**Kick-off: small three-axis palletizing arm for the bench**

Packing rooms ask us for a small palletizing arm. They lift cartons and rolls by hand from a bench and cannot justify an industrial robot. We expect to build 300 a year.

What it must do:
- Carry 5 kg at the tool mounting.
- Place the tool mounting anywhere from bench level to 400 mm above it, 650 mm out from the turning axis.
- Swing at least 140° to each side of straight ahead.
- Keep the load level to within 1° everywhere.
- Move each axis at 90°/s with the full load.
- Return to a taught position within 1 mm.
- Hold its load when the power fails, and suit a category 1 stop to IEC 60204-1.

What it must fit:
- It is screwed to the customer's bench from above with M6 or M8 screws, inside a 350 mm square.
- Two people carry it to the bench: 28 kg at most, without the control box.
- The control box is a separate project. It supplies 24 V and 350 W.
- Air at 6 bar is available. The first tool must hold rolls of packing tape, 112 mm across give or take 2 mm, 46 mm high and 220 g.

Conditions: indoors, dry, with cardboard dust; one shift a day. Customers will not grease anything. They guard the cell themselves.

Cost: the arm should leave our floor for under €2,800, without the control box.

We assemble in house and have the usual suppliers of a small machine builder: foundries, moulders, extruders, forges, printing bureaus, machining and turning shops, sheet-metal shops, platers and painters.

## Design

**What 5 kg asks of the joints**

I start with the arm stretched out level, because gravity is worst there. The links must span 650 mm from the turning axis at bench level. I set the shoulder 118 mm ahead of that axis and 220 mm above the bench, with links of 280 and 270 mm and the tool axis 113 mm ahead of the wrist. Fully stretched, that gives 118 + 280 + 270 + 113 = 781 mm. At bench level the upper arm lies 10° below level and the forearm 30° below, and the reach is still about 740 mm.

Where the drives sit decides the rest. A motor with brake and reducer weighs 2.8 kg. At the elbow it would add 2.8 × 9.81 × 0.28 = 7.7 N m to the shoulder's load, and a fourth one at the wrist 2.8 × 9.81 × 0.55 = 15 N m. I therefore put both arm drives on the shoulder axis, one on each side. One turns the upper arm. The other turns a 62 mm crank, whose push link moves the forearm.

The load stays level by linkage, so its overhang doesn't load the drives. The shoulder carries 5 × 9.81 × 0.28 = 13.7 N m of payload and about 7 N m of arm, some 21 N m together. The crank carries about 16 N m.

**Three equal drives on 24 V**

Servo motors with strain-wave reducers would do this well, but three sets would take most of the €2,800. I choose 57 mm closed-loop steppers with spring brakes and 60 mm planetary reducers. Their backlash of 3 arcmin is 0.7 mm at 781 mm. A 15 arcmin reducer would give 3.4 mm and miss the 1 mm target.

At 20:1 the motor's 1.2 N m becomes 22.6 N m after losses, which leaves under 2 N m of rated torque to accelerate with. At 80:1 the motor would run 1,200 rpm for 90°/s, far above the 700 rpm or so where its back EMF meets 24 V. At 45:1 it runs 675 rpm, and the joint has 1.2 × 45 × 0.94 = 51 N m rated and 93 N m peak. I estimate 22 N m left at 90°/s. The brake holds 2 × 45 = 90 N m.

**The waist**

A drive under the turret would lift the shoulder by most of its 238 mm length. Instead the drive stands upright on the turret floor with its shaft clamped in a fixed pedestal, so it turns with the turret and its leads never twist.

At peak torque the arm can push 93 / 0.28 = 332 N at the tool, which is 260 N m of tilt on the column. A crossed roller ring with a 66 mm track sees 2 × 260 / 0.066 = 7.9 kN, against 22.3 kN static. One ring does the work of two spaced bearings in 15 mm of height.

**Keeping clear of dead centre**

A parallelogram loses its grip as it folds flat. The angle between the links may run from −132° to 4°, so I set the crank 154° from the forearm. It then stays between 22° and 158° to the push link, equally far from flat at both ends. The link's worst force is 93 / (0.062 × sin 22°) = 4.0 kN, within the 7 kN at which the link buckles and the 28 kN of its spherical bearings.

Levelling takes two more parallelograms with 51 mm levers, joined by a triangle at the elbow. The triangle lets me set each lever for its own link's range: 128° at the rear and 65° in front. Neither comes nearer than 30° to flat.

The 4.0 kN sets the hard steel parts. It bends the 12 mm elbow shaft with about 80 N m, or 80,000 / 170 mm³ = 470 MPa. The shaft is therefore tempered 42CrMo4 (yield at least 900 MPa at this size), like the crank and the arm hub, while the lightly loaded wrist shaft is stainless. The arm hub's 18 mm journal runs in a PTFE-lined bush in the crank. The two make one axle, so the link's pull goes to both arm plates, and only the axle's flexing and play tilt the reducers' shafts.

**An arm that links can run inside**

A tube would be stiff, but three linkages must get into it. Cast arms need patterns and still need every bearing seat machined. At 300 a year I prefer pairs of 6 mm 6061 plates, laser cut with bored seats. They nest: 80 mm apart inside at the upper arm, 58 at the forearm and 32 at the wrist.

Open plates are weak in twist. With the upper arm upright and the forearm level, the waist's peak puts 93 / 0.501 = 186 N sideways on the tool, and 186 × 0.383 = 71 N m of twist into the upper arm. A web along its belly and a grooved 15 mm web along its back close it to a box. The push link rises into the groove with 1 mm to spare.

The turret is bolted and dowelled from aluminium plate. The base is a folded steel pan with a threaded ring welded under its top. Turret covers are 1.5 mm bent aluminium. The two domed arm covers are printed in PA12, since moulds for a few hundred a year would work against the cost aim. One of them needs a sunk roof, to pass the waist motor when the arm overruns its upright end and crushes the buffer.

**Ends of travel, cables and air**

Each axis has a polyurethane buffer on steel, met just beyond both ends of its range, and a rod between the upper arm's plates limits the fold. Three inductive sensors find home. Motor and encoder leads go straight to a 42-pole connector at the turret's back; brakes and sensors pass through a small board. A corrugated conduit runs on to the control box, with slack for the swing.

Two 4 mm air tubes run under the arm covers to a bought three-jaw gripper with a stroke of 6 mm on the diameter. Its bent steel fingers are set in slots, 1.5 mm either way, so that the jaws meet rolls of 109 to 115 mm in mid-stroke. This gripper is good for 1 kg; the 5 kg rating is the tool plate's.

**Putting it together**

The base and slewing unit go first, then the turret frame and the waist drive. The arm is stacked on its far plates on the bench, closed with the near plates and lowered between the cheeks. Each shoulder drive then slides in from outside. Its reducer has 0.2 mm of play in its seat, so the shaft clamp is tightened first and the four flange screws after it. A drive comes out the same way for service.

**Check against the brief**

- Payload, 5 kg: met by calculation, 21 N m against 51 N m rated.
- Reach, 650 mm: met. The middle of the tool plate's screws gets to about 680 mm at both heights, the gripper's axis to about 740.
- Swing, 140° each way: met, 162°.
- Level within 1°: to be tested. An error of 0.1 mm in a link's length tilts the tool 0.11°, and up to twice that at the ends of travel.
- Speed, 90°/s: to be tested. With the upper arm level only about 1 N m remains there to accelerate with, so the last of the speed comes slowly. The 22 N m is an estimate: the motor's torque at 675 rpm must be measured first, and a stronger shoulder motor chosen if it falls short.
- Return within 1 mm: to be tested. Backlash alone takes 0.7 mm at the waist, so taught points are best approached from one side. I also expect about 2 mm of sway after a normal stop, which must settle first.
- Holding without power: met by the arm, 90 N m against 21. The stop sequence is to be tested with the control box, and the gripper's hold with it, since that depends on an air valve outside the arm. A valve that springs back could drop the roll, so I make it a requirement for the control box that the valve stays put without current, with a non-return valve ahead of it in case the air fails too.
- Footprint, 350 mm: met, 312 mm over the base's flanges; the shoulder drives overhang it higher up. M6 holes and M8 slots are both there.
- Mass, 28 kg: I estimate 22 kg, and a piece-by-piece sum comes nearer 25. Met either way, to be weighed.
- Supply, 24 V and 350 W: to be tested with all axes moving. Brakes and sensors take 14 W, which leaves 336 W for the drivers; their draw is still to be worked out.
- Tape rolls, 110 to 114 mm: the stroke covers them with the fingers at one setting, but a sure grip isn't shown yet. A 4 mm stroke would only run from 110 to 114 mm, with nothing left to grip the smallest roll or clear the largest. The 6 mm stroke runs from 109 to 115 mm, which leaves each jaw (115 − 114) / 2 = 0.5 mm for either. That is little, and the fingers' setting error and spring must fit into it. Both are to be worked out and rolls of both sizes tried; otherwise the gripper needs a longer stroke. The 220 g is well within its 1 kg.
- No greasing: the ball bearings are sealed and the reducers greased for life. The slewing ring has only a 1 mm skirt gap against dust, so its grease life is to be tested; if that is too short, the ring must be a sealed one.
- Cost, €2,800: not costed; the parts list must be priced before release. Equal stepper drives, laser-cut plates and printed covers serve it.

Three weak spots stay. The near elbow bearing takes 67% of the push link's force, 2.7 kN at peak, and the rear levelling link can add about 0.5 kN. The 3.2 kN together would exceed the 3.1 kN static of a 32 mm bearing, so the elbow has 37 mm ones of the same 12 mm bore, good for 4.1 kN. That leaves a factor of 1.3, to be tested; at the rated torque the push link's share is only 1.5 kN. The saw cuts in the clamp hubs are highly stressed at peak; I estimate 500 MPa against a yield of 650, with fatigue still to be calculated and the hubs to be tested. The linkage is open and can trap fingers, so the arm depends on the customer's guard.

design.py (build123d, millimetres) builds the pieces and their assembly, and ends with product, the parts list, where each made piece names the folder of its shop programs. Its other words: bodies: what moves as one, the first standing still; joins: how the copies of a body hold; joints: a tree, each at 0 in the pose drawn; stops: copies that meet at the end of a range; loops: pins that close a linkage; couples: gears, screws, belts and cables; cables: drawn only; order: each copy with the way it comes from, and how far; show: about six seconds of the product at work; stands: false if it is held, hung or bolted down; mounted: what a wall, door or bench holds; carries: the load of its use; yearly: how many are made in a year; spec: the ratings, loads, sizes and flows of such a product; drives: what moves each axis; tools: tool points with their payload. Part 1 of 4:

FILE: design.py
"""Desktop three-axis palletizing arm: a turret on a slewing ring, a parallelogram arm with both drives at the shoulder, a wrist that stays level."""

import math
from functools import cache

from build123d import *


# ---- Axes and pose. Arm pieces are drawn from the side: x along the link, z across the arm toward its near side.
HEADING = -55  # of the turret, from +x
BASE_FRONT = -90
SHOULDER_AHEAD, SHOULDER_HEIGHT = 118, 220
UPPER_LENGTH, FORE_LENGTH = 280, 270
UPPER_SLOPE, FORE_SLOPE = 46.5, -7
WAIST_SWING, UPPER_LIMITS, FORE_LIMITS = 162, (-10, 90), (-85, 33)
FOLD_LIMITS = (-132, 4)  # of the forearm, from the upper arm's line
PAYLOAD = 5  # kg: the arm's rating at its tool plate; the gripper on it is made for tape rolls and holds 1 kg
LEVER = 51  # short side of the two levelling parallelograms
CRANK_LENGTH = 62  # short side of the forearm's parallelogram
FRONT_LEVER_ANGLE = 65
REAR_LEVER_ANGLE = 128
TAIL_ANGLE = 154  # of the crank and the tail lever, from the forearm

# ---- Threads and fits
PITCH = {3: 0.5, 4: 0.7, 5: 0.8, 6: 1, 8: 1.25}
CLEAR = {3: 3.4, 4: 4.5, 5: 5.5, 6: 6.6, 8: 9}
CAP_HEAD = {3: (5.5, 2.5), 4: (7, 3), 5: (8.5, 4), 6: (10, 5), 8: (13, 6)}  # ISO 4762: head, key
BUTTON_HEAD = {3: (5.7, 1.65, 2), 5: (9.5, 2.75, 3), 8: (14, 4.4, 5)}  # ISO 7380: head, height, key
BUTTON_FLANGE = {5: 11.8, 8: 17.8}  # ISO 7380-2
SUNK_HEAD = 2.24  # ISO 10642, times d
SLIP = 0.02  # off the shaft
TIGHT, PRESS = 0.02, 0.03  # off a bearing's or key's seat; off the hole that holds a dowel
REAM_STOCK = 0.2
LEAD_IN = 0.4
END_PLAY = 0.6  # a shaft ends short of the stack that its screw clamps

# ---- Bought bearings: bore, outside, width, flange, inner ring's outside, flange's thickness
# At the peak torque the push link puts 2.7 kN on the near main bearing and on the shoulder bearing; their static ratings are 4.1 and 4.5 kN.
BEARING_FLANGE = 1.5
MAIN_BEARING = (12, 37, 12, 39.5, 19.5, 2.5)  # F6301 at the elbow; its flange lies inside the plate
SHOULDER_BEARING = (25, 42, 9, 45, 30, 2)  # F6905, flange inside the plate
WRIST_BEARING = (12, 28, 8, 30.5, 17, BEARING_FLANGE)  # F6001
LINK_BEARING = (8, 22, 7, 25, 12.5, BEARING_FLANGE)  # F608
TRIANGLE_BEARING = (12, 24, 6, 26.5, 16, BEARING_FLANGE)  # F6901
AXLE_BUSH = (18, 20, 20)  # wrapped composite bush, ISO 3547
PUSH_BORE, PUSH_D, PUSH_WIDTH, PUSH_OUTER_WIDTH, PUSH_BALL = 12, 22, 10, 7, 18  # spherical plain bearing GE12C, ISO 12240-1
MAIN_SEAT, SHOULDER_SEAT, WRIST_SEAT = (size[1] - TIGHT for size in (MAIN_BEARING, SHOULDER_BEARING, WRIST_BEARING))  # N7
LINK_SEAT, TRIANGLE_SEAT = LINK_BEARING[1] - TIGHT / 2, TRIANGLE_BEARING[1] - TIGHT / 2  # M7
PUSH_SEAT = PUSH_D - PRESS  # P7
BUSH_SEAT = AXLE_BUSH[1] - TIGHT / 2  # H7, less the bush's own oversize
SLEW_BORE, SLEW_D, SLEW_WIDTH, SLEW_TRACK, SLEW_ROLLER = 35, 95, 15, 66, 6  # crossed roller ring RU66
SLEW_INNER_PCD, SLEW_OUTER_PCD, SLEW_SINK, SLEW_SCREWS = 45, 83, 4.4, 8

# ---- Bought drive unit, measured from the reducer's mounting face toward the motor
GEAR_SIDE, GEAR_PILOT, GEAR_PILOT_DEPTH, GEAR_PCD, GEAR_FLANGE = 60, 50, 5, 70, 8  # 60 mm planetary frame
GEAR_SEAT = GEAR_PILOT + 0.2  # a reducer finds its place by its clamped shaft before its screws are tightened
GEAR_RECESS, GEAR_HEAD_END, GEAR_RECESS_ENDS, GEAR_END = 19.5, 39, (48, 62), 92
GEAR_SHAFT, GEAR_SHAFT_LENGTH = 14, 42
GEAR_RATIO = 45  # two stages, 5 and 9
ADAPTER_PILOT, ADAPTER_PILOT_END = 46, 51  # how the motor adapter sits on the reducer
CARRIER_D, CARRIER_FROM, CARRIER_TO, CLAMP_D, CLAMP_FROM, CLAMP_TO = 42, 4, 47, 32, 57, 88
KEY, KEY_LENGTH, KEY_AT, KEY_FLOOR, KEYWAY_TO = 5, 28, -26, 4, 9.3  # DIN 6885
MOTOR_SIDE, MOTOR_FLAT, MOTOR_HOLES, MOTOR_PILOT, MOTOR_SHAFT, MOTOR_SHAFT_LENGTH = 57, 33, 47.14, 38.1, 8, 21  # NEMA 23
MOTOR_FLANGE, STACK_FROM, STACK_TO, BRAKE_FROM, ENCODER_FROM, MOTOR_END = 5, 101, 162, 175, 216, 238
ROTOR_D, BRAKE_DISC_D, CODE_DISC_D = 36, 42, 26
PLUG_D, PLUG_HOLE, GEAR_PLUG, BRAKE_PLUG, CLAMP_SEAT = 13, 9, (-10, 81), 188, 4  # the reducer's plug hides the way to its clamp screw
BRAKE_SCREWS, BRAKE_SCREW_D = [(-13, 213), (13, 213)], 5  # on the brake's front
LEAD_BACK = 33.3  # the leads run down the motor's back
# Each lead: its lane across the motor, its socket's place along it, its diameter, and its plug's nose; no nose enters another socket
LEADS = PHASE_LEAD, BRAKE_LEAD, ENCODER_LEAD = (0, 168, 6, (10, 10, 7)), (10.5, 188.5, 4, (12, 6, 6)), (-10, 220.5, 5, (7, 11, 6))
LEAD_PLUG_HEIGHT, LEAD_PLUG_WALL, LEAD_PLUG_TAIL, LEAD_SCREW_DEPTH = 8.5, 1, 10, 4.5
TIE_WIDTH, TIE_THICK, GEAR_TIE, MOTOR_TIE = 4.8, 1.2, 26, 196

# ---- Base
PAN_HALF, PAN_HEIGHT, PAN_SHEET, PAN_BEND, PAN_BRIM, PAN_WALL_HALF, PAN_CORNER = 126, 38, 3, 3, 156, 122.5, 6
TABLE_SCREW_AT, PAN_SLOT_AT, PAN_SLOT = 143, 85, (15, 9)  # holes for M6, slots for M8
PAN_BORE, BASE_RING_D, BASE_RING_BORE, BASE_RING_THICK = 70.5, 190, 100, 8
RING_DOWELS, RING_DOWEL, PAN_DOWEL_HOLE = [(0, 85), (0, -85)], 6, 6.3  # they place the ring for welding
DISC_D, DISC_THICK, DISC_STEP_D, DISC_RIM, DISC_GROOVES, DISC_GROOVE = 278, 6, 238, 4, (252, 265), 0.3
PEDESTAL_D, PEDESTAL_FLANGE, PEDESTAL_PCD, PEDESTAL_SCREWS, PEDESTAL_CLOCK = 150, 10, 132, 8, 17
PEDESTAL_PILOT, PEDESTAL_PILOT_DEPTH, PEDESTAL_BOSS, PEDESTAL_NECK = 70, 8, 58, 20
PEDESTAL_RELIEF_D, PEDESTAL_RELIEF_TO, PEDESTAL_SLIT = 22, 6, KEY + 1  # the slit clears the key
SLEW_SEAT = 13  # above the disc
WAIST_CLAMP_D, WAIST_CLAMP_WIDTH, WAIST_CLAMP_SLIT, WAIST_CLAMP_SCREW_AT, WAIST_CLAMP_ACCESS = 40, 14, 2, (14.5, 6), 6.5  # shuts the pedestal's slit neck
NECK_FROM = SLEW_SEAT + SLEW_WIDTH
PEDESTAL_TOP = NECK_FROM + WAIST_CLAMP_WIDTH
HOUSING_D, HOUSING_SKIRT, HOUSING_WEB = 112, 2, 12
HOUSING_BORE, HOUSING_RELIEF, HOUSING_SPIGOT_D, HOUSING_SPIGOT, HOUSING_DOWEL_AT = 50, 74, 58, 4, (-50, 0)
DISC_TOP = PAN_HEIGHT + DISC_THICK
SLEW_LEVEL = DISC_TOP + SLEW_SEAT

# ---- Turret: x ahead, y to the far side, heights from the table
FLOOR_LEVEL, FLOOR_THICK = SLEW_LEVEL + SLEW_WIDTH + HOUSING_WEB, 10
FLOOR_TOP = FLOOR_LEVEL + FLOOR_THICK
TURRET_FRONT, TURRET_BACK = 148, -92
FLOOR_HALF, FLOOR_EAR, FLOOR_EAR_END = 60, 14, (-44, 76)  # the ear carries the waist's stop and sensor
CHEEK_IN, CHEEK_THICK, CHEEK_BACK, CHEEK_TOP, CHEEK_KNEE = 48, 11.5, 48, 250, (80, 200)  # faced from 12 mm plate
CHEEK_OUT, CHEEK_MIDDLE = CHEEK_IN + CHEEK_THICK, CHEEK_IN + CHEEK_THICK / 2
CHEEK_SCREWS, CHEEK_DOWELS, CHEEK_SINK, TURRET_DOWEL = (63, 98, 133), (80, 116), (9.5, 5.5), 6
CROSS_BACK, CROSS_THICK, CROSS_LEVELS, CROSS_SCREWS = 92, 8, (124, 166), (132, 158)
ANCHOR_FACE, ANCHOR_THICK, ANCHOR_BACK, ANCHOR_KNEE, ANCHOR_EYE, ANCHOR_DOWEL = 4.5, 10, 48, 232, 13, 73
ANCHOR_MIDDLE = ANCHOR_FACE + ANCHOR_THICK / 2
REAR_THICK, REAR_HALF, REAR_FOOT, REAR_SCREWS, LID_REAR_SCREWS = 6, 78, 78, (-40, 0, 40), (-40, 40)
REAR_FACE = TURRET_BACK - REAR_THICK
SHELL, SHELL_BEND, SHELL_HOLE = 1.5, 3, 4
SHELL_HALF, SHELL_FRONT_HALF, SHELL_REAR_HALF, SHELL_REAR_EDGE = 130, 101, 80, 64
SHELL_SKIRT, SHELL_SILL, SHELL_TOP, SHELL_SKIRT_END, SHELL_NOTCH, SHELL_NOTCH_R = 62, 179, 256, 66, 78, 22
SHELL_FRONT_SCREWS = (115, 162)
SHELL_REAR_SCREWS, SHELL_REAR_SCREW_AT = (89, 235), 71
LID_SCREWS, LID_SCREW_LEVEL, LID_TAB, LID_TAB_BACK, LID_FRONT, LID_GAP = (-25, 55), 245, 19, -42, 76, 0.5
LID_MOTOR_CUT, LID_ARM_CUT, CLINCH_HOLE = (-46, 33), (26, 62), 4.2  # back edge and half width
SOCKET_AT, SOCKET_HOLES, SOCKET_WINDOW = (-40, 160), (32, 83), (35, 60)  # size 10B rectangular connector
SOCKET_FLANGE, SOCKET_BODY, SOCKET_HEIGHT, HOOD_HEIGHT, GLAND_DROP, GLAND_LENGTH = (43, 93, 4), (43, 73), 29, 56, 14, 14
GLAND_D, GLAND_GRIP, GLAND_CATCH = 37, 10, (31, 1.2)  # the catch's bore and width: it snaps in between two ribs of the conduit
CONDUIT_D, CONDUIT_ROOT, CONDUIT_BORE, CONDUIT_PITCH, CONDUIT_RIB = 32, 28, 26, 4, 2.4
CONDUIT_BENDS, CONDUIT_TIE_AT = [(80, 30), (380, 27)], 74  # radius and angle, from the gland on
# Each air tube in a tie, as (x, y, radius): the two for the gripper, then the spare one
BESIDE_CONDUIT, IN_BUNDLE = [(17.6, -5.2, 2.2), (17.6, 5.2, 2.2), (19.2, 0, 3.2)], [(0, 2.7, 2.2), (-3.7, 0.7, 2.2), (0.5, -2.5, 3.2)]
LID_TIE_AT, LID_TIE_FOOT, LID_TIE_LOOP, LID_TIE_LEAN = (-82, -42), (12, 12, 4), (-4, 0, 13), 20
BOARD_AT, BOARD_SIZE, BOARD_HOLES, BOARD_THICK, STANDOFF = (35, 170), (66, 96), (56, 86), 1.6, 8
BRAKE_PLUGS, SENSOR_PLUGS, LOOM_PLUG = [(22, y) for y in (27, 14, 1)], [(x, -29) for x in (-15, 0, 15)], (-26, 8)

# ---- Home sensors: x from the sensing spot toward the lead
SENSOR_NOSE, SENSOR_TAIL, SENSOR_WIDTH, SENSOR_HEIGHT, SENSOR_SINK = 9, 21, 12, 10, 3.5
SENSOR_HOLES, SENSOR_SHIM, SENSOR_FACE_D, SENSOR_GAP = [(9, 0), (17, 0)], (3, 6, 1), 8, 1.5
SENSOR_TILT, SENSOR_OUT = 25, 8.5
BRACKET_SHEET, BRACKET_BEND, BRACKET_REACH = 3, 2, 16
BRACKET_LEG, BRACKET_HOLES = [(-9, -8), (0, -18), (32, -28), (40, -14), (21, -9)], [(22, -20), (32, -20)]

# ---- Arm
PLATE = 6
UPPER_IN, FORE_IN, WRIST_IN = 40, 29, 16  # half widths between the plates
UPPER_OUT, FORE_OUT, WRIST_OUT = UPPER_IN + PLATE, FORE_IN + PLATE, WRIST_IN + PLATE
BELLY, BACK, KNUCKLE, KNUCKLE_RISE, SHOULDER_BOSS, NOSE = -9, 70, 42, 10, 30, 22
WINDOW_WIDTH, WINDOW_RISE = 42, 31
UPPER_WINDOWS, UPPER_WINDOW, FORE_WINDOWS, FORE_WINDOW = (95, 207), 92, (88, 195), 90
UPPER_WEB, FORE_WEB = (147, 142, 63, (48, 50)), (131, 160, 70, (54, 32))  # middle, length, screw pitch, window
WEB_RIB, WEB_LEVEL = 16, BELLY + PLATE / 2
WEB_DOWEL, WEB_DOWEL_INSET, WEB_DOWEL_SEAT, WEB_DOWEL_LENGTH = 3, 12, 5, 8  # inset from the outer screws
UPPER_COVER, FORE_COVER = (142, 196, (28.5, 57, 85.5)), (132, 186, (27, 53.5, 80))  # middle, length, screws from the middle
COVER_WALL, COVER_EDGE, COVER_SCREW_LEVEL, COVER_EAVE, COVER_RISES = 2, 61, 66, 72, (4, 11, 13, 11, 4)
UPPER_COVER_RISES, UPPER_COVER_SLOT = (11, 12, 13, 12, 11), 6.5  # its roof clears the back web, and its slots the heads of that web's screws
BACK_WEB_LENGTH, BACK_WEB_LEVEL, BACK_WEB_THICK, BACK_WEB_WINDOW, BACK_WEB_CORNER = 188, 62, 15, (40, 50), 6
BACK_WEB_RAIL, BACK_WEB_GROOVE, BACK_WEB_ROOT = 12, 11, 2  # the push link rises into the groove between its rails
BACK_WEB_FLAT, BACK_WEB_SLOPE = 27, 30  # half width of its top, which falls away to both sides under the cover
MOTOR_RELIEF = (78, 44, 3)  # length, width and corner: the upper cover's roof is sunk there, to clear the waist's motor with the shoulder's buffer pressed flat
MOTOR_RELIEF_LEVEL = BACK_WEB_LEVEL + BACK_WEB_THICK + 0.3  # the underside of its floor
TUBE_INSET = 3  # the air tubes keep nearer to the middle through the cover and the back web's window
TUBE_SLOT = (0, 22 - TUBE_INSET, 34, 13)  # along, across, length and width
CLIP_AT, CLIP_LENGTH, CLIP_ROOM, CLIP_WALL = (65, 61), 14, (14, 6), 1.2  # holds the air tubes inside the forearm
HUB_NOSE, HUB_FLANGE_D, HUB_FLANGE, HUB_PCD, HUB_DOWEL, HUB_SHOULDER = 25, 48, 4.5, 37, 5, 28
HUB_SCREW_ANGLES, FLAG_ANGLE, FLAG_D, FLAG_LENGTH = (16, 80, 112), 48, 11, 18  # from the keyway, the screws to both sides
HUB_PILOT, ARM_HUB_FROM, HUB_SPACER_D, HUB_SPACER_BORE = SHOULDER_BEARING[0], 12, 22, 18.25
TIP_ROOM = 0.5  # between the end of a shaft, journal or dowel and the end of its hole
HUB_BORE_FROM = CHEEK_OUT - GEAR_SHAFT_LENGTH - TIP_ROOM
HUB_END = CHEEK_IN - TIP_ROOM  # both hubs are lowered between the cheeks
RUN_OUT_D, RUN_OUT_AT = 6, CHEEK_OUT + KEY_AT - KEY_LENGTH / 2  # the arm hub's keyway ends in a cross hole
CLAMP_LENGTH, CLAMP_REACH, CLAMP_CORNER, CLAMP_CUT, CLAMP_SLIT, CLAMP_SCREW_AT = 15.5, 20, 1.5, 2.5, 5, 13.5  # the lug opposite each keyway
ARM_CLAMP_FROM = UPPER_IN - HUB_FLANGE - CLAMP_CUT - CLAMP_LENGTH
CRANK_FROM, CRANK_NOSE_FROM, CRANK_HUB_CLOCK, CRANK_BAY, AXLE_PLAY = 20, -4, 90, (8.5, 6.5), 0.3  # the bays beside its lug: how far out, radius
CRANK_TO = CRANK_FROM + CLAMP_LENGTH
CRANK_EYE, CRANK_HORN_ROOT, CRANK_HORN_THICK = 14, -22, 8  # the horn is only as thick as its buffers need
CRANK_NECK, CRANK_HUMP, CRANK_HOLLOW = (36, CRANK_EYE + 12, -12), (0, 4, 20), (-29, 22, -8)
TAIL_THICK, TAIL_BOSS, TAIL_EYE = FORE_IN - CRANK_FROM, 20, 11  # faced from 10 mm plate
TAIL_SCREWS, TAIL_DOWEL_AT, TAIL_DOWEL = [(20, 9), (20, -9)], (35, 0), (8, 14)
LINK_WIDTH, LINK_EYE, TRIANGLE_BOSS, TRIANGLE_EYE = 16, 15, 19, 11
TRIANGLE_THICK = 2 * (TRIANGLE_BEARING[2] - BEARING_FLANGE) - 0.2  # its two bearings meet ring to ring
# The peak torque puts 4 kN through the push link at the ends of FOLD_LIMITS; it buckles at 7, and its bearings take 28
PUSH_THICK, PUSH_BACK, PUSH_BELLY, PUSH_WAIST, PUSH_BLEND = 8, 10, 13, 2.5, 30  # a waist clears the crank's nose and the elbow's spacer with the stop rod's buffer pressed flat
PUSH_BACK_AT, PUSH_WAIST_AT, PUSH_BELLY_AT = 30, 58, 100  # from each eye
PUSH_HEAD, PUSH_SINK, PUSH_PIN_RELIEF = (26, 2), (19, CLAMP_LENGTH - TAIL_THICK), (8.4, 3)  # diameter and length; the relief lets the screw stretch
PUSH_THREAD = 13.5
PIN_D, PIN_COLLAR_D, PIN_COLLAR = LINK_BEARING[0], 12, 2
SHAFT_D, SPACER_D, SPACER_PLAY = MAIN_BEARING[0], 16, 0.1
WRIST_WASHER = (SHAFT_D + SPACER_PLAY, 24, 2.5)  # faced like the spacers: with the sleeve, two make up the tool plate's width
ELBOW_END, WRIST_END, TOP_END = UPPER_IN - MAIN_BEARING[5] + MAIN_BEARING[2], FORE_OUT + BEARING_FLANGE, WRIST_OUT + BEARING_FLANGE
ELBOW_SPACER = ELBOW_END - MAIN_BEARING[2] - FORE_OUT
WRIST_SPACER = WRIST_END - WRIST_BEARING[2] - WRIST_OUT
WRIST_SLEEVE = 2 * (WRIST_IN - WRIST_WASHER[2])
TRIANGLE_FAR = ANCHOR_FACE + 2 * (TRIANGLE_BEARING[2] - BEARING_FLANGE)  # where the far bearing's flange begins
LONG_SPACER = CRANK_FROM + ANCHOR_FACE - BEARING_FLANGE
TRIANGLE_SPACER = FORE_IN - TRIANGLE_FAR - BEARING_FLANGE
HUB_SLEEVE_BORE, HUB_SLEEVE = 14.25, CHEEK_OUT - GEAR_PILOT_DEPTH - 1 - HUB_END  # from a hub to its shaft's shoulder
TOP_SPACER = TOP_END - LINK_BEARING[2] - PLATE / 2

# ---- End stops: polyurethane buffers on steel pins, met just beyond each range
STOP_RADIUS, STOP_SPIGOT, STOP_D, LUG_HEIGHT, LUG_ANGLE, LUG_THREAD, POST_THREAD = 85, 12, 18, 26, 90, 18, 16  # the waist's
POST_BUFFER = (14, 26, 15)  # bore, outside, length
POST_HEIGHT = FLOOR_LEVEL - SENSOR_HEIGHT - SENSOR_GAP - DISC_TOP
POST_FOOT = POST_HEIGHT - 1 - POST_BUFFER[2]
PIN_BUFFER, ROD_BUFFER, STOP_MARGIN = (12, 18, 10), (10, 16, 10), 1  # a pin in each cheek for shoulder and crank, a rod in the upper arm for the fold
STOP_PIN_LENGTHS, STOP_PIN_RADIUS = (22, 32), 51  # far and near
STOP_ROD_AT, STOP_ROD_SEAT = (35, -1), 4
HORN_REACH, HORN_TIP, HORN_HOLLOW = 45, 9, (38, 4, 7)  # horns on crank and far plate meet the pins; the hollow's reach, lead angle and radius

# ---- Wrist and gripper: x ahead of the wrist axis, y up
WRIST_EYE, WRIST_HEEL, WRIST_TOE, TOOL_FACE = 19, 17, 20, -35
TOOL_THICK, TOOL_TONGUE, TOOL_ROOT, TOOL_ROOT_HEIGHT, TOOL_END, GRIPPER_PLATE_END, GRIPPER_PLATE_HALF, LAP_GAP = 10, 6, -16, 16, 92, 135, 20, 0.5
TOOL_ROOT_SCREWS, TOOL_HOLES = (-6, 12), [(x, y) for x in (28, 55, 82) for y in (-9.5, 9.5)]
TOOL_DOWEL, TOOL_DOWELS, GRIPPER_DOWEL, GRIPPER_DOWELS, GRIPPER_DOWEL_SEAT = 4, [(36, 0), (74, 0)], 3, [(-8, 0), (8, 0)], 4
GRIPPER_AT, GRIPPER_D, GRIPPER_HEIGHT, GRIPPER_PCD, PORT_ANGLE, PORT_FLAT, PORTS = 113, 42, 31, 34, 60, 20, (6.5, 19)
JAW_WIDTH, JAW_FROM, JAW_TO, JAW_DROP, JAW_GUIDE, JAW_STROKE, JAW_HOLES = 6, 5, 21, 35, 7, 3, (10, 16)
FINGER_SHEET, FINGER_WIDTH, FINGER_DROP, FINGER_FLARE, FINGER_TIP, FINGER_CORNER = 2, 12, 50, 30, 16, 3
FINGER_SLIDE, FINGER_ROOT_CHAMFER = 1.5, 2  # set either way in its slot, for rolls of 107 to 117; at 106.6 the fingers' roots meet
ROLL_D, ROLL_CORE, ROLL_HEIGHT, ROLL_DROP = 112, 76, 46, 54.5
FITTING_HEX, FITTING_BODY, FITTING_LENGTH, COLLAR, TUBE = 10, 9.8, 14.5, 2.2, 4

UP, DOWN = (Align.CENTER, Align.CENTER, Align.MIN), (Align.CENTER, Align.CENTER, Align.MAX)
BOTH = (1, -1)


def polar(radius, angle):
    return radius * math.cos(math.radians(angle)), radius * math.sin(math.radians(angle))


def apart(a, b, gap):
    """The angle between two points that lie a and b from an axis and that gap from each other."""
    return math.degrees(math.acos((a * a + b * b - gap * gap) / (2 * a * b)))


def circle_of(d, count, start=0):
    return [polar(d / 2, start + k * 360 / count) for k in range(count)]


def grid_of(size, centre=(0, 0)):
    return [(centre[0] + i * size[0] / 2, centre[1] + j * size[1] / 2) for i in BOTH for j in BOTH]


def facing(point, way):
    """A place on a face whose outside lies that way."""
    return Plane(point, z_dir=way).location


def wrap(*discs):
    """The outline that runs anticlockwise round discs (x, y, radius); a negative radius is a hollow corner."""
    runs = []
    for (xa, ya, ra), (xb, yb, rb) in zip(discs, discs[1:] + discs[:1]):
        angle = math.atan2(yb - ya, xb - xa) + math.asin((ra - rb) / math.hypot(xb - xa, yb - ya))
        out = Vector(math.sin(angle), -math.cos(angle))
        runs.append((Vector(xa, ya) + out * ra, Vector(xb, yb) + out * rb))
    with BuildSketch() as sketch:
        with BuildLine():
            for (start, end), (following, _) in zip(runs, runs[1:] + runs[:1]):
                Line(start, end)
                if (following - end).length > 1e-6:
                    TangentArc(end, following, tangent=end - start)
        make_face()
    return sketch.sketch


def turned(*corners):
    """Half section of a round piece through corners (diameter, z) or (diameter, z, chamfer)."""
    points, outline = [Vector(c[0] / 2, c[1]) for c in corners], []
    for k, corner in enumerate(corners):
        neighbours = (points[k - 1], points[(k + 1) % len(points)])
        outline += [points[k] + (n - points[k]).normalized() * corner[2] for n in neighbours] if len(corner) > 2 else [points[k]]
    with BuildSketch(Plane.XZ) as sketch:
        with BuildLine():
            Polyline(*outline, close=True)
        make_face()
    return sketch.sketch


def folded(plane, points, thick, radius):
    """Section of a bent sheet along its middle line."""
    with BuildSketch(plane) as sketch:
        with BuildLine():
            FilletPolyline(*points, radius=radius + thick / 2)
        trace(line_width=thick)
    return sketch.sketch.clean()


def blind(d, depth):
    Cylinder(d / 2, depth, align=DOWN, mode=Mode.SUBTRACT)


def tapped(d, depth):
    """A blind thread; its drill goes three pitches deeper."""
    blind(d, depth)
    blind(d - PITCH[d], depth + 3 * PITCH[d])


def reamed(d, depth):
    """A blind fitted hole; its drill goes a millimetre deeper."""
    blind(d, depth)
    blind(d - REAM_STOCK, depth + 1)


def sunk(d, depth):
    """Clearance hole for a countersunk screw."""
    blind(CLEAR[d], depth)
    Cone(CLEAR[d] / 2, SUNK_HEAD * d / 2, (SUNK_HEAD * d - CLEAR[d]) / 2, align=DOWN, mode=Mode.SUBTRACT)


def lead_in(d):
    Cone(d / 2, d / 2 + LEAD_IN, LEAD_IN, align=DOWN, mode=Mode.SUBTRACT)


def seat(d, thick):
    """A fitted bore through a plate that lies on z = 0, with a lead-in at both faces."""
    Cylinder(d / 2, thick, align=UP, mode=Mode.SUBTRACT)
    Cone(d / 2 + LEAD_IN, d / 2, LEAD_IN, align=UP, mode=Mode.SUBTRACT)
    with Locations((0, 0, thick)):
        lead_in(d)


def keyway(start, end):
    with Locations((0, 0, start)):
        Box(KEYWAY_TO, KEY, end - start, align=(Align.MIN, Align.CENTER, Align.MIN), mode=Mode.SUBTRACT)


def hexagon(across_flats, z):
    with BuildSketch(Plane.XY.offset(z)) as sketch:
        RegularPolygon(across_flats / 2, 6, major_radius=False)
    return sketch.sketch


FRONT_LEVER, REAR_LEVER = polar(LEVER, FRONT_LEVER_ANGLE), polar(LEVER, REAR_LEVER_ANGLE)
ANCHOR_PIVOT = (SHOULDER_AHEAD + REAR_LEVER[0], SHOULDER_HEIGHT + REAR_LEVER[1])
GEAR_HOLES = circle_of(GEAR_PCD, 4, 45)
MOTOR_SCREWS = grid_of((MOTOR_HOLES, MOTOR_HOLES))
PEDESTAL_HOLES = circle_of(PEDESTAL_PCD, PEDESTAL_SCREWS, BASE_FRONT + PEDESTAL_CLOCK)
SLEW_INNER_HOLES, SLEW_OUTER_HOLES = circle_of(SLEW_INNER_PCD, SLEW_SCREWS), circle_of(SLEW_OUTER_PCD, SLEW_SCREWS)
FLOOR_HOLES = circle_of(SLEW_OUTER_PCD, SLEW_SCREWS, 180 / SLEW_SCREWS)
HUB_HOLES = [polar(HUB_PCD / 2, side * angle) for side in BOTH for angle in HUB_SCREW_ANGLES]
FLAG_AT = polar(HUB_PCD / 2, FLAG_ANGLE)
LUG_AT, POST_AT = polar(STOP_RADIUS, LUG_ANGLE), polar(STOP_RADIUS, BASE_FRONT + LUG_ANGLE + 180)
WAIST_STOP = 180 - apart(STOP_RADIUS, STOP_RADIUS, (STOP_D + POST_BUFFER[1]) / 2)
UPPER_STOPS, FORE_STOPS = ((low - STOP_MARGIN, high + STOP_MARGIN) for low, high in (UPPER_LIMITS, FORE_LIMITS))
STOP_PIN_ANGLE = FORE_STOPS[1] + TAIL_ANGLE + math.degrees(math.asin((CRANK_EYE + PIN_BUFFER[1] / 2) / STOP_PIN_RADIUS))
STOP_PIN_AT, HORN_ANGLE = polar(STOP_PIN_RADIUS, STOP_PIN_ANGLE), apart(STOP_PIN_RADIUS, HORN_REACH, HORN_TIP + PIN_BUFFER[1] / 2)
WAIST_CLAMP = Pos(*WAIST_CLAMP_SCREW_AT, WAIST_CLAMP_WIDTH / 2) * Rot(-90, 0, 0)  # under its screw's head
ARM_CLAMP, CRANK_CLAMP = (facing((-CLAMP_SCREW_AT, side * HUB_NOSE / 2, start + CLAMP_LENGTH / 2), (0, side, 0)) for start, side in ((ARM_CLAMP_FROM, -1), (CRANK_FROM, 1)))
FLOOR_DOWELS = [HOUSING_DOWEL_AT, (ANCHOR_DOWEL, ANCHOR_MIDDLE)] + [(x, side * CHEEK_MIDDLE) for side in BOTH for x in CHEEK_DOWELS]

# Each sensor sees its flag at the upper end of the range: the stop post, the arm hub's flag pin, the solid head of the crank's pin. Other steel stays 8 mm from its face.
WAIST_SENSOR = Rot(0, 0, LUG_ANGLE + 180 - WAIST_SWING) * Pos(STOP_RADIUS, 0) * Rot(0, 0, 90) * Rot(180, 0, 0)  # under the floor
SENSOR_ANGLE, SENSOR_REACH = 270 - SENSOR_TILT, (HUB_PCD + FLAG_D) / 2 + SENSOR_GAP + SENSOR_HEIGHT
ARM_HUB_CLOCK = SENSOR_ANGLE - UPPER_LIMITS[1] + FLAG_ANGLE
BRACKET = Pos(SHOULDER_AHEAD, SHOULDER_HEIGHT) * Pos(*polar(SENSOR_REACH, SENSOR_ANGLE)) * Rot(0, 0, -SENSOR_TILT) * Rot(0, 180, 0)  # on the anchor plate's far face
SHOULDER_SENSOR = Pos(0, 0, SENSOR_OUT) * Rot(-90, 0, 0)  # on the bracket
CRANK_SENSOR = Pos(SHOULDER_AHEAD, SHOULDER_HEIGHT) * Pos(*polar(CRANK_LENGTH, FORE_LIMITS[1] + TAIL_ANGLE)) * Rot(0, 0, -90)


def flat(place, points):
    """Where points of a place's plane lie on the plate that carries it."""
    return [tuple((place * Pos(*p)).position)[:2] for p in points]


# ================================================================ Base
def pan_line():
    """Middle line of the pan, from its centre down one wall to the flange's edge."""
    half, wall = PAN_SHEET / 2, PAN_HALF - PAN_SHEET / 2
    return [(0, PAN_HEIGHT - half), (wall, PAN_HEIGHT - half), (wall, half), (PAN_BRIM, half)]


@cache
def make_base_pan():
    top_half = PAN_HALF - PAN_SHEET - PAN_BEND
    with BuildPart() as side:
        extrude(folded(Plane.XZ, pan_line(), PAN_SHEET, PAN_BEND), PAN_WALL_HALF, both=True)
        fillet(side.edges().filter_by(Axis.Z).group_by(Axis.X)[-1], PAN_CORNER)
        with Locations(*[(PAN_HALF, s * (top_half + PAN_BEND), PAN_HEIGHT) for s in BOTH]):  # corner reliefs
            Box(2 * PAN_HALF, 2 * PAN_BEND, 2 * (PAN_SHEET + PAN_BEND), mode=Mode.SUBTRACT)
        with BuildSketch():
            with Locations((TABLE_SCREW_AT, 0)):
                Circle(CLEAR[6] / 2)
            with Locations(*[(TABLE_SCREW_AT, s * PAN_SLOT_AT) for s in BOTH]):
                SlotOverall(*PAN_SLOT, rotation=90)
        extrude(amount=PAN_SHEET, mode=Mode.SUBTRACT)
    with BuildPart() as pan:
        with PolarLocations(0, 4):
            add(side.part)
        with Locations((0, 0, PAN_HEIGHT)):
            Hole(PAN_BORE / 2)
            with Locations(*PEDESTAL_HOLES):
                Hole(CLEAR[6] / 2)
            with Locations(POST_AT):
                Hole(CLEAR[8] / 2)
            with Locations(*RING_DOWELS):
                Hole(PAN_DOWEL_HOLE / 2)
    return pan.part


@cache
def make_base_ring():
    with BuildPart() as ring:
        Cylinder(BASE_RING_D / 2, BASE_RING_THICK, align=UP)
        Hole(BASE_RING_BORE / 2)
        with Locations(*PEDESTAL_HOLES):
            Hole(5 / 2)
        with Locations(POST_AT):
            Hole(CLEAR[8] / 2)
        with Locations(*RING_DOWELS):
            Hole((RING_DOWEL - PRESS) / 2)
    return ring.part


@cache
def make_disc():
    grooves = [corner for d in DISC_GROOVES[::-1] for corner in ((d + 2 * DISC_GROOVE, DISC_RIM), (d, DISC_RIM - DISC_GROOVE), (d - 2 * DISC_GROOVE, DISC_RIM))]
    with BuildPart() as disc:
        revolve(turned((PEDESTAL_PILOT, 0), (DISC_D, 0), (DISC_D, DISC_RIM, LEAD_IN), *grooves, (DISC_STEP_D, DISC_RIM),
                       (DISC_STEP_D, DISC_THICK), (PEDESTAL_PILOT, DISC_THICK, LEAD_IN)))
        with Locations(*PEDESTAL_HOLES):
            Hole(CLEAR[5] / 2)
        with Locations(POST_AT):
            seat(STOP_SPIGOT, DISC_THICK)
    return disc.part


@cache
def make_pedestal():
    """Its neck is slit in two, clear of the key, so that the waist clamp shuts it on the shaft alone."""
    pilot, spigot, neck = PEDESTAL_PILOT - 2 * SLIP, SLEW_BORE - SLIP, PEDESTAL_NECK - SLIP
    with BuildPart() as pedestal:
        revolve(turned((PEDESTAL_RELIEF_D, -PEDESTAL_PILOT_DEPTH), (pilot, -PEDESTAL_PILOT_DEPTH, 1), (pilot, 0), (PEDESTAL_D, 0, LEAD_IN),
                       (PEDESTAL_D, PEDESTAL_FLANGE, LEAD_IN), (PEDESTAL_BOSS, PEDESTAL_FLANGE), (PEDESTAL_BOSS, SLEW_SEAT), (spigot, SLEW_SEAT),
                       (spigot, NECK_FROM, 1), (neck, NECK_FROM), (neck, PEDESTAL_TOP, LEAD_IN), (GEAR_SHAFT, PEDESTAL_TOP, LEAD_IN), (GEAR_SHAFT, PEDESTAL_RELIEF_TO),
                       (PEDESTAL_RELIEF_D, PEDESTAL_RELIEF_TO)))
        keyway(PEDESTAL_RELIEF_TO, PEDESTAL_TOP)
        with Locations((0, 0, NECK_FROM)):
            Box(SLEW_BORE, PEDESTAL_SLIT, WAIST_CLAMP_WIDTH, align=UP, mode=Mode.SUBTRACT)
        with Locations(*PEDESTAL_HOLES):
            Hole(CLEAR[5] / 2)
        with Locations(*SLEW_INNER_HOLES):
            Hole(CLEAR[4] / 2)
    return pedestal.part


@cache
def make_bearing_housing():
    top, spigot = SLEW_WIDTH + HOUSING_WEB, HOUSING_SPIGOT_D - SLIP
    with BuildPart() as housing:
        revolve(turned((SLEW_D, -HOUSING_SKIRT, 1), (HOUSING_D, -HOUSING_SKIRT, LEAD_IN), (HOUSING_D, top, LEAD_IN), (spigot, top),
                       (spigot, top + HOUSING_SPIGOT, LEAD_IN), (HOUSING_BORE, top + HOUSING_SPIGOT), (HOUSING_BORE, SLEW_WIDTH + 1),
                       (HOUSING_RELIEF, SLEW_WIDTH + 1), (HOUSING_RELIEF, SLEW_WIDTH), (SLEW_D, SLEW_WIDTH)))
        with Locations((0, 0, top)):
            with Locations(*SLEW_OUTER_HOLES):
                blind(4, HOUSING_WEB)
            with Locations(*FLOOR_HOLES):
                blind(5, HOUSING_WEB)
            with Locations(HOUSING_DOWEL_AT):
                reamed(TURRET_DOWEL, 7)
        with Locations(Rot(0, 0, -HEADING) * Pos(0, 0, SLEW_WIDTH) * WAIST_CLAMP):  # the way for the clamp screw's key
            Cylinder(WAIST_CLAMP_ACCESS / 2, HOUSING_D / 2, align=UP, mode=Mode.SUBTRACT)
    return housing.part


@cache
def make_sleeve(bore, outside, length):
    with BuildPart() as sleeve:
        revolve(turned((bore, 0, 0.3), (outside, 0, 0.2), (outside, length, 0.2), (bore, length, 0.3)))
    return sleeve.part


@cache
def make_stop_post():
    """Its foot stands on the disc at z = 0, and its neck carries the buffer."""
    spigot, low, neck = STOP_SPIGOT - SLIP, END_PLAY - DISC_THICK, POST_BUFFER[0] - 2 * SLIP
    with BuildPart() as post:
        revolve(turned((0, low), (spigot, low, LEAD_IN), (spigot, 0), (STOP_D, 0), (STOP_D, POST_FOOT), (neck, POST_FOOT), (neck, POST_HEIGHT, LEAD_IN), (0, POST_HEIGHT)))
        with Locations(facing((0, 0, low), (0, 0, -1))):
            tapped(8, POST_THREAD)
    return post.part


@cache
def make_stop_lug():
    """It hangs under the floor, from z = 0 down."""
    spigot, top = STOP_SPIGOT - SLIP, FLOOR_THICK - END_PLAY
    with BuildPart() as lug:
        revolve(turned((0, -LUG_HEIGHT), (STOP_D, -LUG_HEIGHT, LEAD_IN), (STOP_D, 0), (spigot, 0), (spigot, top, LEAD_IN), (0, top)))
        with Locations((0, 0, top)):
            tapped(8, LUG_THREAD)
    return lug.part


# ================================================================ Turret
@cache
def make_turret_floor():
    back, front, half, blend = TURRET_BACK + 1, TURRET_FRONT - 1, FLOOR_HALF - 1, 10
    with BuildPart() as floor:
        extrude(wrap((back, -half, 1), (front, -half, 1), (front, half, 1), (LUG_AT[0] + FLOOR_EAR + blend, FLOOR_HALF + blend, -blend), (*LUG_AT, FLOOR_EAR),
                     (*FLOOR_EAR_END, FLOOR_EAR), (FLOOR_EAR_END[0] - FLOOR_EAR - blend, FLOOR_HALF + blend, -blend), (back, half, 1)), FLOOR_THICK)
        seat(GEAR_SEAT, FLOOR_THICK)
        Cylinder(HOUSING_SPIGOT_D / 2, HOUSING_SPIGOT + 0.5, align=UP, mode=Mode.SUBTRACT)
        Cone(HOUSING_SPIGOT_D / 2 + LEAD_IN, HOUSING_SPIGOT_D / 2, LEAD_IN, align=UP, mode=Mode.SUBTRACT)
        with Locations(*GEAR_HOLES):
            Hole(5 / 2)
        with Locations(LUG_AT):
            seat(STOP_SPIGOT, FLOOR_THICK)
        with Locations(*FLOOR_HOLES):
            Hole(CLEAR[5] / 2)
        with Locations(*FLOOR_DOWELS):
            Hole((TURRET_DOWEL - PRESS) / 2)
        with Locations(*flat(WAIST_SENSOR, SENSOR_HOLES)):
            Hole(3 / 2)
        with Locations(*[facing((x, side * CHEEK_MIDDLE, 0), (0, 0, -1)) for side in BOTH for x in CHEEK_SCREWS]):
            CounterBoreHole(CLEAR[5] / 2, CHEEK_SINK[0] / 2, CHEEK_SINK[1])
        with Locations(*[facing((TURRET_BACK, y, FLOOR_THICK / 2), (-1, 0, 0)) for y in REAR_SCREWS]):
            tapped(5, 12)
    return floor.part


@cache
def make_cheek():
    middle = CHEEK_THICK / 2
    with BuildPart() as cheek:
        extrude(wrap((CHEEK_BACK + 1, FLOOR_TOP + 1, 1), (TURRET_FRONT - 1, FLOOR_TOP + 1, 1), (TURRET_FRONT - 2, CHEEK_TOP - 2, 2),
                     (CHEEK_KNEE[0] + 10, CHEEK_TOP - 10, 10), (CHEEK_BACK + 10, CHEEK_KNEE[1], 10)), CHEEK_THICK)
        with Locations((SHOULDER_AHEAD, SHOULDER_HEIGHT)):
            seat(GEAR_SEAT, CHEEK_THICK)
            with Locations(STOP_PIN_AT):
                seat(PIN_BUFFER[0] - PRESS, CHEEK_THICK)
            with Locations(*GEAR_HOLES):
                Hole(5 / 2)
        with Locations(*[(CROSS_BACK + CROSS_THICK / 2, y) for y in CROSS_SCREWS]):
            Hole(CLEAR[4] / 2)
        with Locations(*[facing((x, FLOOR_TOP, middle), (0, -1, 0)) for x in CHEEK_SCREWS]):
            tapped(5, 14)
        with Locations(*[facing((x, FLOOR_TOP, middle), (0, -1, 0)) for x in CHEEK_DOWELS]):
            blind(TURRET_DOWEL, 9)
        with Locations(*[facing((TURRET_FRONT, y, middle), (1, 0, 0)) for y in SHELL_FRONT_SCREWS]):
            tapped(3, 8)
    return cheek.part


@cache
def make_cross_plate():
    """x across the turret, y height, z ahead."""
    with BuildPart() as plate:
        with Locations((0, sum(CROSS_LEVELS) / 2)):
            Box(2 * CHEEK_IN, CROSS_LEVELS[1] - CROSS_LEVELS[0], CROSS_THICK, align=UP)
        with Locations(*[(ANCHOR_MIDDLE, y, CROSS_THICK) for y in CROSS_SCREWS]):
            sunk(4, CROSS_THICK)
        with Locations(*[facing((side * CHEEK_IN, y, CROSS_THICK / 2), (side, 0, 0)) for side in BOTH for y in CROSS_SCREWS]):
            tapped(4, 10)
    return plate.part


@cache
def make_anchor_plate():
    """Carries the fixed pivot of the levelling links and two home sensors."""
    middle = ANCHOR_THICK / 2
    with BuildPart() as plate:
        extrude(wrap((ANCHOR_BACK + 1, FLOOR_TOP + 1, 1), (CROSS_BACK - 1, FLOOR_TOP + 1, 1), (CROSS_BACK + 20, ANCHOR_KNEE - 10, -20),
                     (*ANCHOR_PIVOT, ANCHOR_EYE), (ANCHOR_BACK + 20, ANCHOR_KNEE, 20)), ANCHOR_THICK)
        with Locations(ANCHOR_PIVOT):
            seat(PIN_D, ANCHOR_THICK)
        with Locations(*flat(CRANK_SENSOR, SENSOR_HOLES), *flat(BRACKET, BRACKET_HOLES)):
            Hole(3 / 2)
        with Locations(*[facing((CROSS_BACK, y, middle), (1, 0, 0)) for y in CROSS_SCREWS]):
            tapped(4, 14)
        with Locations(facing((ANCHOR_DOWEL, FLOOR_TOP, middle), (0, -1, 0))):
            blind(TURRET_DOWEL, 9)
    return plate.part


@cache
def make_rear_plate():
    """x across the turret, y height, z ahead."""
    top = SHELL_TOP - SHELL
    with BuildPart() as plate:
        with BuildSketch():
            with Locations((0, (REAR_FOOT + top) / 2)):
                RectangleRounded(2 * REAR_HALF, top - REAR_FOOT, 2)
            with Locations(SOCKET_AT):
                RectangleRounded(*SOCKET_WINDOW, 3, mode=Mode.SUBTRACT)
        extrude(amount=REAR_THICK)
        with Locations(*[(x, FLOOR_LEVEL + FLOOR_THICK / 2) for x in REAR_SCREWS]):
            Hole(CLEAR[5] / 2)
        with Locations(*grid_of(SOCKET_HOLES, SOCKET_AT)):
            Hole(4 / 2)
        with Locations(*grid_of(BOARD_HOLES, BOARD_AT), *[(side * SHELL_REAR_SCREW_AT, y) for side in BOTH for y in SHELL_REAR_SCREWS]):
            Hole(3 / 2)
        with Locations(*[facing((x, top, REAR_THICK / 2), (0, 1, 0)) for x in LID_REAR_SCREWS]):
            tapped(3, 8)
    return plate.part


def shell_line():
    """Middle line of the far turret cover, from its front edge to its rear edge."""
    half, skew = SHELL / 2, SHELL / 2 * math.tan(math.pi / 8)
    return [(TURRET_FRONT + half, CHEEK_IN), (TURRET_FRONT + half, SHELL_FRONT_HALF + skew),
            (TURRET_FRONT - SHELL_HALF + SHELL_FRONT_HALF + skew, SHELL_HALF + half), (REAR_FACE + SHELL_HALF - SHELL_REAR_HALF - skew, SHELL_HALF + half),
            (REAR_FACE - half, SHELL_REAR_HALF + skew), (REAR_FACE - half, SHELL_REAR_EDGE)]


def shell_outline(back, front):
    """The turret cover from the side: a skirt behind, a notch for the shoulder drive in front."""
    return wrap((back, SHELL_SKIRT, 0), (SHELL_SKIRT_END - 3, SHELL_SKIRT + 3, 3), (SHELL_SKIRT_END + 6, FLOOR_TOP - 6, -6), (front, FLOOR_TOP, 0),
                (front, SHELL_SILL, 0), (SHELL_NOTCH + SHELL_NOTCH_R, SHELL_SILL + SHELL_NOTCH_R, -SHELL_NOTCH_R), (SHELL_NOTCH - 2, SHELL_TOP - 2, 2), (back, SHELL_TOP, 0))


@cache
def make_far_turret_cover():
    with BuildPart() as cover:
        extrude(folded(Plane.XY, shell_line(), SHELL, SHELL_BEND), SHELL_TOP + 10, dir=(0, 0, 1))
        extrude(Plane.XZ * shell_outline(REAR_FACE - 10, TURRET_FRONT + 10), 2 * SHELL_HALF, both=True, mode=Mode.INTERSECT)
        with Locations(*[facing((TURRET_FRONT + SHELL, CHEEK_MIDDLE, z), (1, 0, 0)) for z in SHELL_FRONT_SCREWS],
                       *[facing((REAR_FACE - SHELL, SHELL_REAR_SCREW_AT, z), (-1, 0, 0)) for z in SHELL_REAR_SCREWS],
                       *[facing((x, SHELL_HALF + SHELL, LID_SCREW_LEVEL), (0, 1, 0)) for x in LID_SCREWS]):
            blind(SHELL_HOLE, SHELL)
    return cover.part


@cache
def make_near_turret_cover():
    with BuildPart() as cover:
        add(make_far_turret_cover())
        mirror(about=Plane.XZ, mode=Mode.REPLACE)
    return cover.part


def lid_plan():
    """Far half of the lid's flat top, from the back of the motor's cut-out round to the middle of its rear edge."""
    edge = SHELL_HALF - 2 * SHELL
    corner, lip = SHELL_REAR_HALF - 2 * LID_GAP, SHELL_REAR_EDGE - LID_GAP
    return [(LID_MOTOR_CUT[0], 0), LID_MOTOR_CUT, (LID_ARM_CUT[0], LID_MOTOR_CUT[1]), LID_ARM_CUT, (LID_FRONT, LID_ARM_CUT[1]), (LID_FRONT, edge),
            (REAR_FACE + LID_GAP + edge - corner, edge), (REAR_FACE + LID_GAP, corner), (REAR_FACE + LID_GAP, lip), (REAR_FACE - SHELL, lip), (REAR_FACE - SHELL, 0)]


def lid_tab_line():
    """Middle line of the lid, from its middle out and down the tab."""
    half = SHELL / 2
    return [(0, SHELL_TOP - half), (SHELL_HALF - half, SHELL_TOP - half), (SHELL_HALF - half, SHELL_TOP - LID_TAB)]


@cache
def make_turret_lid():
    root, *tab = lid_tab_line()
    with BuildPart() as lid:
        with BuildSketch(Plane.XY.offset(SHELL_TOP - SHELL)):
            Polygon(*lid_plan(), align=None)
        extrude(amount=SHELL, dir=(0, 0, 1))
        extrude(folded(Plane.YZ.offset(LID_TAB_BACK), [(SHELL_HALF - 3 * SHELL, root[1]), *tab], SHELL, SHELL), LID_FRONT - LID_TAB_BACK, dir=(1, 0, 0))
        with Locations(*[facing((x, SHELL_HALF, LID_SCREW_LEVEL), (0, 1, 0)) for x in LID_SCREWS]):
            blind(CLINCH_HOLE, SHELL)
        mirror(about=Plane.XZ)
        with Locations(*[(REAR_FACE + REAR_THICK / 2, y, SHELL_TOP) for y in LID_REAR_SCREWS]):
            blind(SHELL_HOLE, SHELL)
    return lid.part

def bracket_line():
    """Middle line of the sensor bracket's bend and flange."""
    half = BRACKET_SHEET / 2
    return [(-BRACKET_SHEET - BRACKET_BEND - 1, half), (-half, half), (-half, BRACKET_REACH)]


@cache
def make_sensor_bracket():
    """Its leg lies on z = 0, the sensor on y = 0."""
    root = -BRACKET_SHEET - BRACKET_BEND
    with BuildPart() as bracket:
        extrude(folded(Plane.YZ.offset(-SENSOR_NOSE), bracket_line(), BRACKET_SHEET, BRACKET_BEND), SENSOR_NOSE + SENSOR_TAIL, dir=(1, 0, 0))
        with BuildSketch():
            Polygon((-SENSOR_NOSE, root), *BRACKET_LEG, (SENSOR_TAIL, root), align=None)
        extrude(amount=BRACKET_SHEET)
        with Locations(*[(*p, BRACKET_SHEET) for p in BRACKET_HOLES]):
            blind(CLEAR[3], BRACKET_SHEET)
        with Locations(*[SHOULDER_SENSOR * Pos(*p) for p in SENSOR_HOLES]):
            blind(3, BRACKET_SHEET)
    return bracket.part


@cache
def make_distribution_board():
    with BuildPart() as board:
        Box(*BOARD_SIZE, BOARD_THICK, align=UP)
        with Locations(*grid_of(BOARD_HOLES)):
            Hole(3.2 / 2)
    return board.part


# ================================================================ Shoulder
# The arm hub's journal runs in the crank's bush, so the two make one axle between the upper arm's plates. It carries the push link's pull to both plates,
# and only its flexing and the bush's play tilt the reducers' shafts: about 20 N m at the peak torque, of the 30 to 45 that they allow.
def clamp_lug():
    """Outline of the arm hub's nose with the lug opposite its keyway."""
    return wrap((0, 0, HUB_NOSE / 2), *[(CLAMP_CORNER - CLAMP_REACH, side * (HUB_NOSE / 2 - CLAMP_CORNER), CLAMP_CORNER) for side in BOTH])


def clamp_cuts(start, screw):
    """The lug that begins at that z is cut free at both ends and slit opposite the keyway; its M6 screw, class 12.9, shuts it on the shaft alone.
    At 14 kN the arm hub grips with 95 N m and the crank with 70, more than the rated torque; the key takes the rest of a peak."""
    with Locations((0, 0, start)):
        Box(CLAMP_REACH, CLAMP_SLIT, CLAMP_LENGTH, align=(Align.MAX, Align.CENTER, Align.MIN), mode=Mode.SUBTRACT)
    with Locations((0, 0, start - CLAMP_CUT), (0, 0, start + CLAMP_LENGTH)):
        Box(HUB_FLANGE_D, HUB_FLANGE_D, CLAMP_CUT, align=(Align.MAX, Align.CENTER, Align.MIN), mode=Mode.SUBTRACT)
    with Locations(screw):
        blind(CLEAR[6], HUB_NOSE / 2)
        blind(6, HUB_NOSE)


@cache
def make_arm_hub():
    """z from the middle of the arm outward; its journal reaches across the middle into the crank."""
    pilot, flange, journal, tip = HUB_PILOT - SLIP, UPPER_IN - HUB_FLANGE, AXLE_BUSH[0] - SLIP, TIP_ROOM - CRANK_NOSE_FROM - AXLE_BUSH[2]
    with BuildPart() as hub:
        revolve(turned((0, tip), (journal, tip, 1), (journal, ARM_HUB_FROM), (HUB_NOSE, ARM_HUB_FROM, LEAD_IN), (HUB_NOSE, flange), (HUB_FLANGE_D, flange),
                       (HUB_FLANGE_D, UPPER_IN, LEAD_IN), (pilot, UPPER_IN), (pilot, HUB_END, LEAD_IN), (0, HUB_END)))
        extrude(Pos(0, 0, ARM_CLAMP_FROM) * clamp_lug(), CLAMP_LENGTH)
        with Locations((0, 0, HUB_END)):
            reamed(GEAR_SHAFT, HUB_END - HUB_BORE_FROM)
            lead_in(GEAR_SHAFT)
        with Locations(facing((HUB_NOSE / 2, 0, RUN_OUT_AT), (1, 0, 0))):
            blind(RUN_OUT_D, HUB_NOSE / 2)
        keyway(RUN_OUT_AT, HUB_END)
        clamp_cuts(ARM_CLAMP_FROM, ARM_CLAMP)
        with Locations((0, 0, UPPER_IN)):
            with Locations(*HUB_HOLES):
                blind(4, HUB_FLANGE)
            with Locations(FLAG_AT):
                blind(HUB_DOWEL - PRESS, HUB_FLANGE)
    return hub.part


def make_hub_sleeve():
    return make_sleeve(HUB_SLEEVE_BORE, HUB_SHOULDER, HUB_SLEEVE)


def make_hub_spacer():
    """The thrust ring between the arm hub and the crank's nose."""
    return make_sleeve(HUB_SPACER_BORE, HUB_SPACER_D, ARM_HUB_FROM + CRANK_NOSE_FROM - AXLE_PLAY)


@cache
def make_stop_rod():
    """It sits in a blind seat in each upper plate."""
    d, half = ROD_BUFFER[0] - 2 * SLIP, UPPER_IN + STOP_ROD_SEAT - 0.2
    with BuildPart() as rod:
        revolve(turned((0, -half), (d, -half, LEAD_IN), (d, half, LEAD_IN), (0, half)))
    return rod.part


@cache
def make_flag_pin():
    """Its shank dowels the arm hub to the plate; its head is the home sensor's target."""
    shank = HUB_FLANGE + PLATE - END_PLAY
    with BuildPart() as pin:
        revolve(turned((0, -FLAG_LENGTH), (FLAG_D, -FLAG_LENGTH, LEAD_IN), (FLAG_D, 0), (HUB_DOWEL, 0), (HUB_DOWEL, shank, LEAD_IN), (0, shank)))
    return pin.part


def crank_outline():
    """Its arm and its horn meet the near cheek's buffer with their tops, and the stop rod's buffer with their undersides; the clamp's lug points down."""
    horn = polar(HORN_REACH, STOP_PIN_ANGLE - FORE_STOPS[0] - TAIL_ANGLE + HORN_ANGLE)
    folded_rod, stretched_rod = (Rot(0, 0, -fold - TAIL_ANGLE) for fold in (FOLD_LIMITS[0] - STOP_MARGIN, FOLD_LIMITS[1] + STOP_MARGIN))
    [cradle] = flat(folded_rod, [STOP_ROD_AT])
    [heel] = flat(stretched_rod * Rot(0, 0, -apart(STOP_ROD_AT[0], STOP_ROD_AT[0], HORN_TIP + ROD_BUFFER[1] / 2)), [STOP_ROD_AT])
    bays = [(side * (HUB_NOSE / 2 + CRANK_BAY[1]), -CRANK_BAY[0], -CRANK_BAY[1]) for side in (-1, 1)]
    lug = [(side * (HUB_NOSE / 2 - CLAMP_CORNER), CLAMP_CORNER - CLAMP_REACH, CLAMP_CORNER) for side in (-1, 1)]
    return wrap((CRANK_LENGTH, 0, CRANK_EYE), CRANK_NECK, CRANK_HUMP, CRANK_HOLLOW, (*horn, HORN_TIP), (*heel, HORN_TIP), bays[0], *lug, bays[1], (*cradle, -ROD_BUFFER[1] / 2))


@cache
def make_crank():
    """Arm and hub are one piece of quenched and tempered bar; z from the middle of the arm outward. The shoulder bearing slides on its journal and is shut in by the hub sleeve."""
    journal, shoulder, bush_end = HUB_PILOT - SLIP / 2, CRANK_TO + CLAMP_CUT, CRANK_NOSE_FROM + AXLE_BUSH[2]
    with BuildPart() as crank:
        extrude(Pos(0, 0, CRANK_FROM) * crank_outline(), CLAMP_LENGTH)
        with Locations((CRANK_HORN_ROOT, 0, CRANK_FROM)):
            Box(HORN_REACH, HORN_REACH, CLAMP_LENGTH - CRANK_HORN_THICK, align=(Align.MAX, Align.CENTER, Align.MIN), mode=Mode.SUBTRACT)
        revolve(turned((0, CRANK_NOSE_FROM), (HUB_SHOULDER, CRANK_NOSE_FROM, LEAD_IN), (HUB_SHOULDER, CRANK_FROM), (0, CRANK_FROM)))
        revolve(turned((0, CRANK_TO), (HUB_SHOULDER, CRANK_TO), (HUB_SHOULDER, shoulder), (journal, shoulder), (journal, HUB_END, LEAD_IN), (0, HUB_END)))
        with Locations((0, 0, CRANK_NOSE_FROM)):
            seat(GEAR_SHAFT, HUB_END - CRANK_NOSE_FROM)
        with Locations(facing((0, 0, CRANK_NOSE_FROM), (0, 0, -1))):
            blind(BUSH_SEAT, AXLE_BUSH[2])
            lead_in(BUSH_SEAT)
        with Locations(Rot(0, 0, CRANK_HUB_CLOCK)):
            keyway(bush_end, HUB_END)
            clamp_cuts(CRANK_FROM, CRANK_CLAMP)
        with Locations(facing((CRANK_LENGTH, 0, CRANK_FROM), (0, 0, -1))):
            blind(PUSH_BORE, CLAMP_LENGTH)
            lead_in(PUSH_BORE)
        with Locations((CRANK_LENGTH, 0, CRANK_TO)):  # the pin's screw is sunk, to pass under the upper arm's plate
            blind(*PUSH_SINK)
    return crank.part


# ================================================================ Upper arm and forearm
def web_screws(web):
    middle, _, pitch, _ = web
    return [(middle + k * pitch, WEB_LEVEL) for k in (-1, 0, 1)]


def web_dowels(web):
    middle, _, pitch, _ = web
    return [(middle + side * (pitch - WEB_DOWEL_INSET), WEB_LEVEL) for side in BOTH]


def inside(side, point):
    """A place on the inner face of the near or the far side plate."""
    return facing((*point, 0 if side > 0 else PLATE), (0, 0, -side))


def cover_screws(cover):
    middle, _, steps = cover
    return [(middle + side * step, COVER_SCREW_LEVEL) for side in BOTH for step in steps]


BACK_WEB_HOLES = cover_screws(UPPER_COVER)
UPPER_COVER_SCREWS = BACK_WEB_HOLES[1::3]  # these pass through the cover too; the others bear on the side plates, in its slots
BACK_WEB_SCREWS = [p for p in BACK_WEB_HOLES if p not in UPPER_COVER_SCREWS]
BACK_WEB_DOWELS = [(UPPER_COVER[0] + side * (UPPER_COVER[2][-1] - WEB_DOWEL_INSET), COVER_SCREW_LEVEL) for side in BOTH]
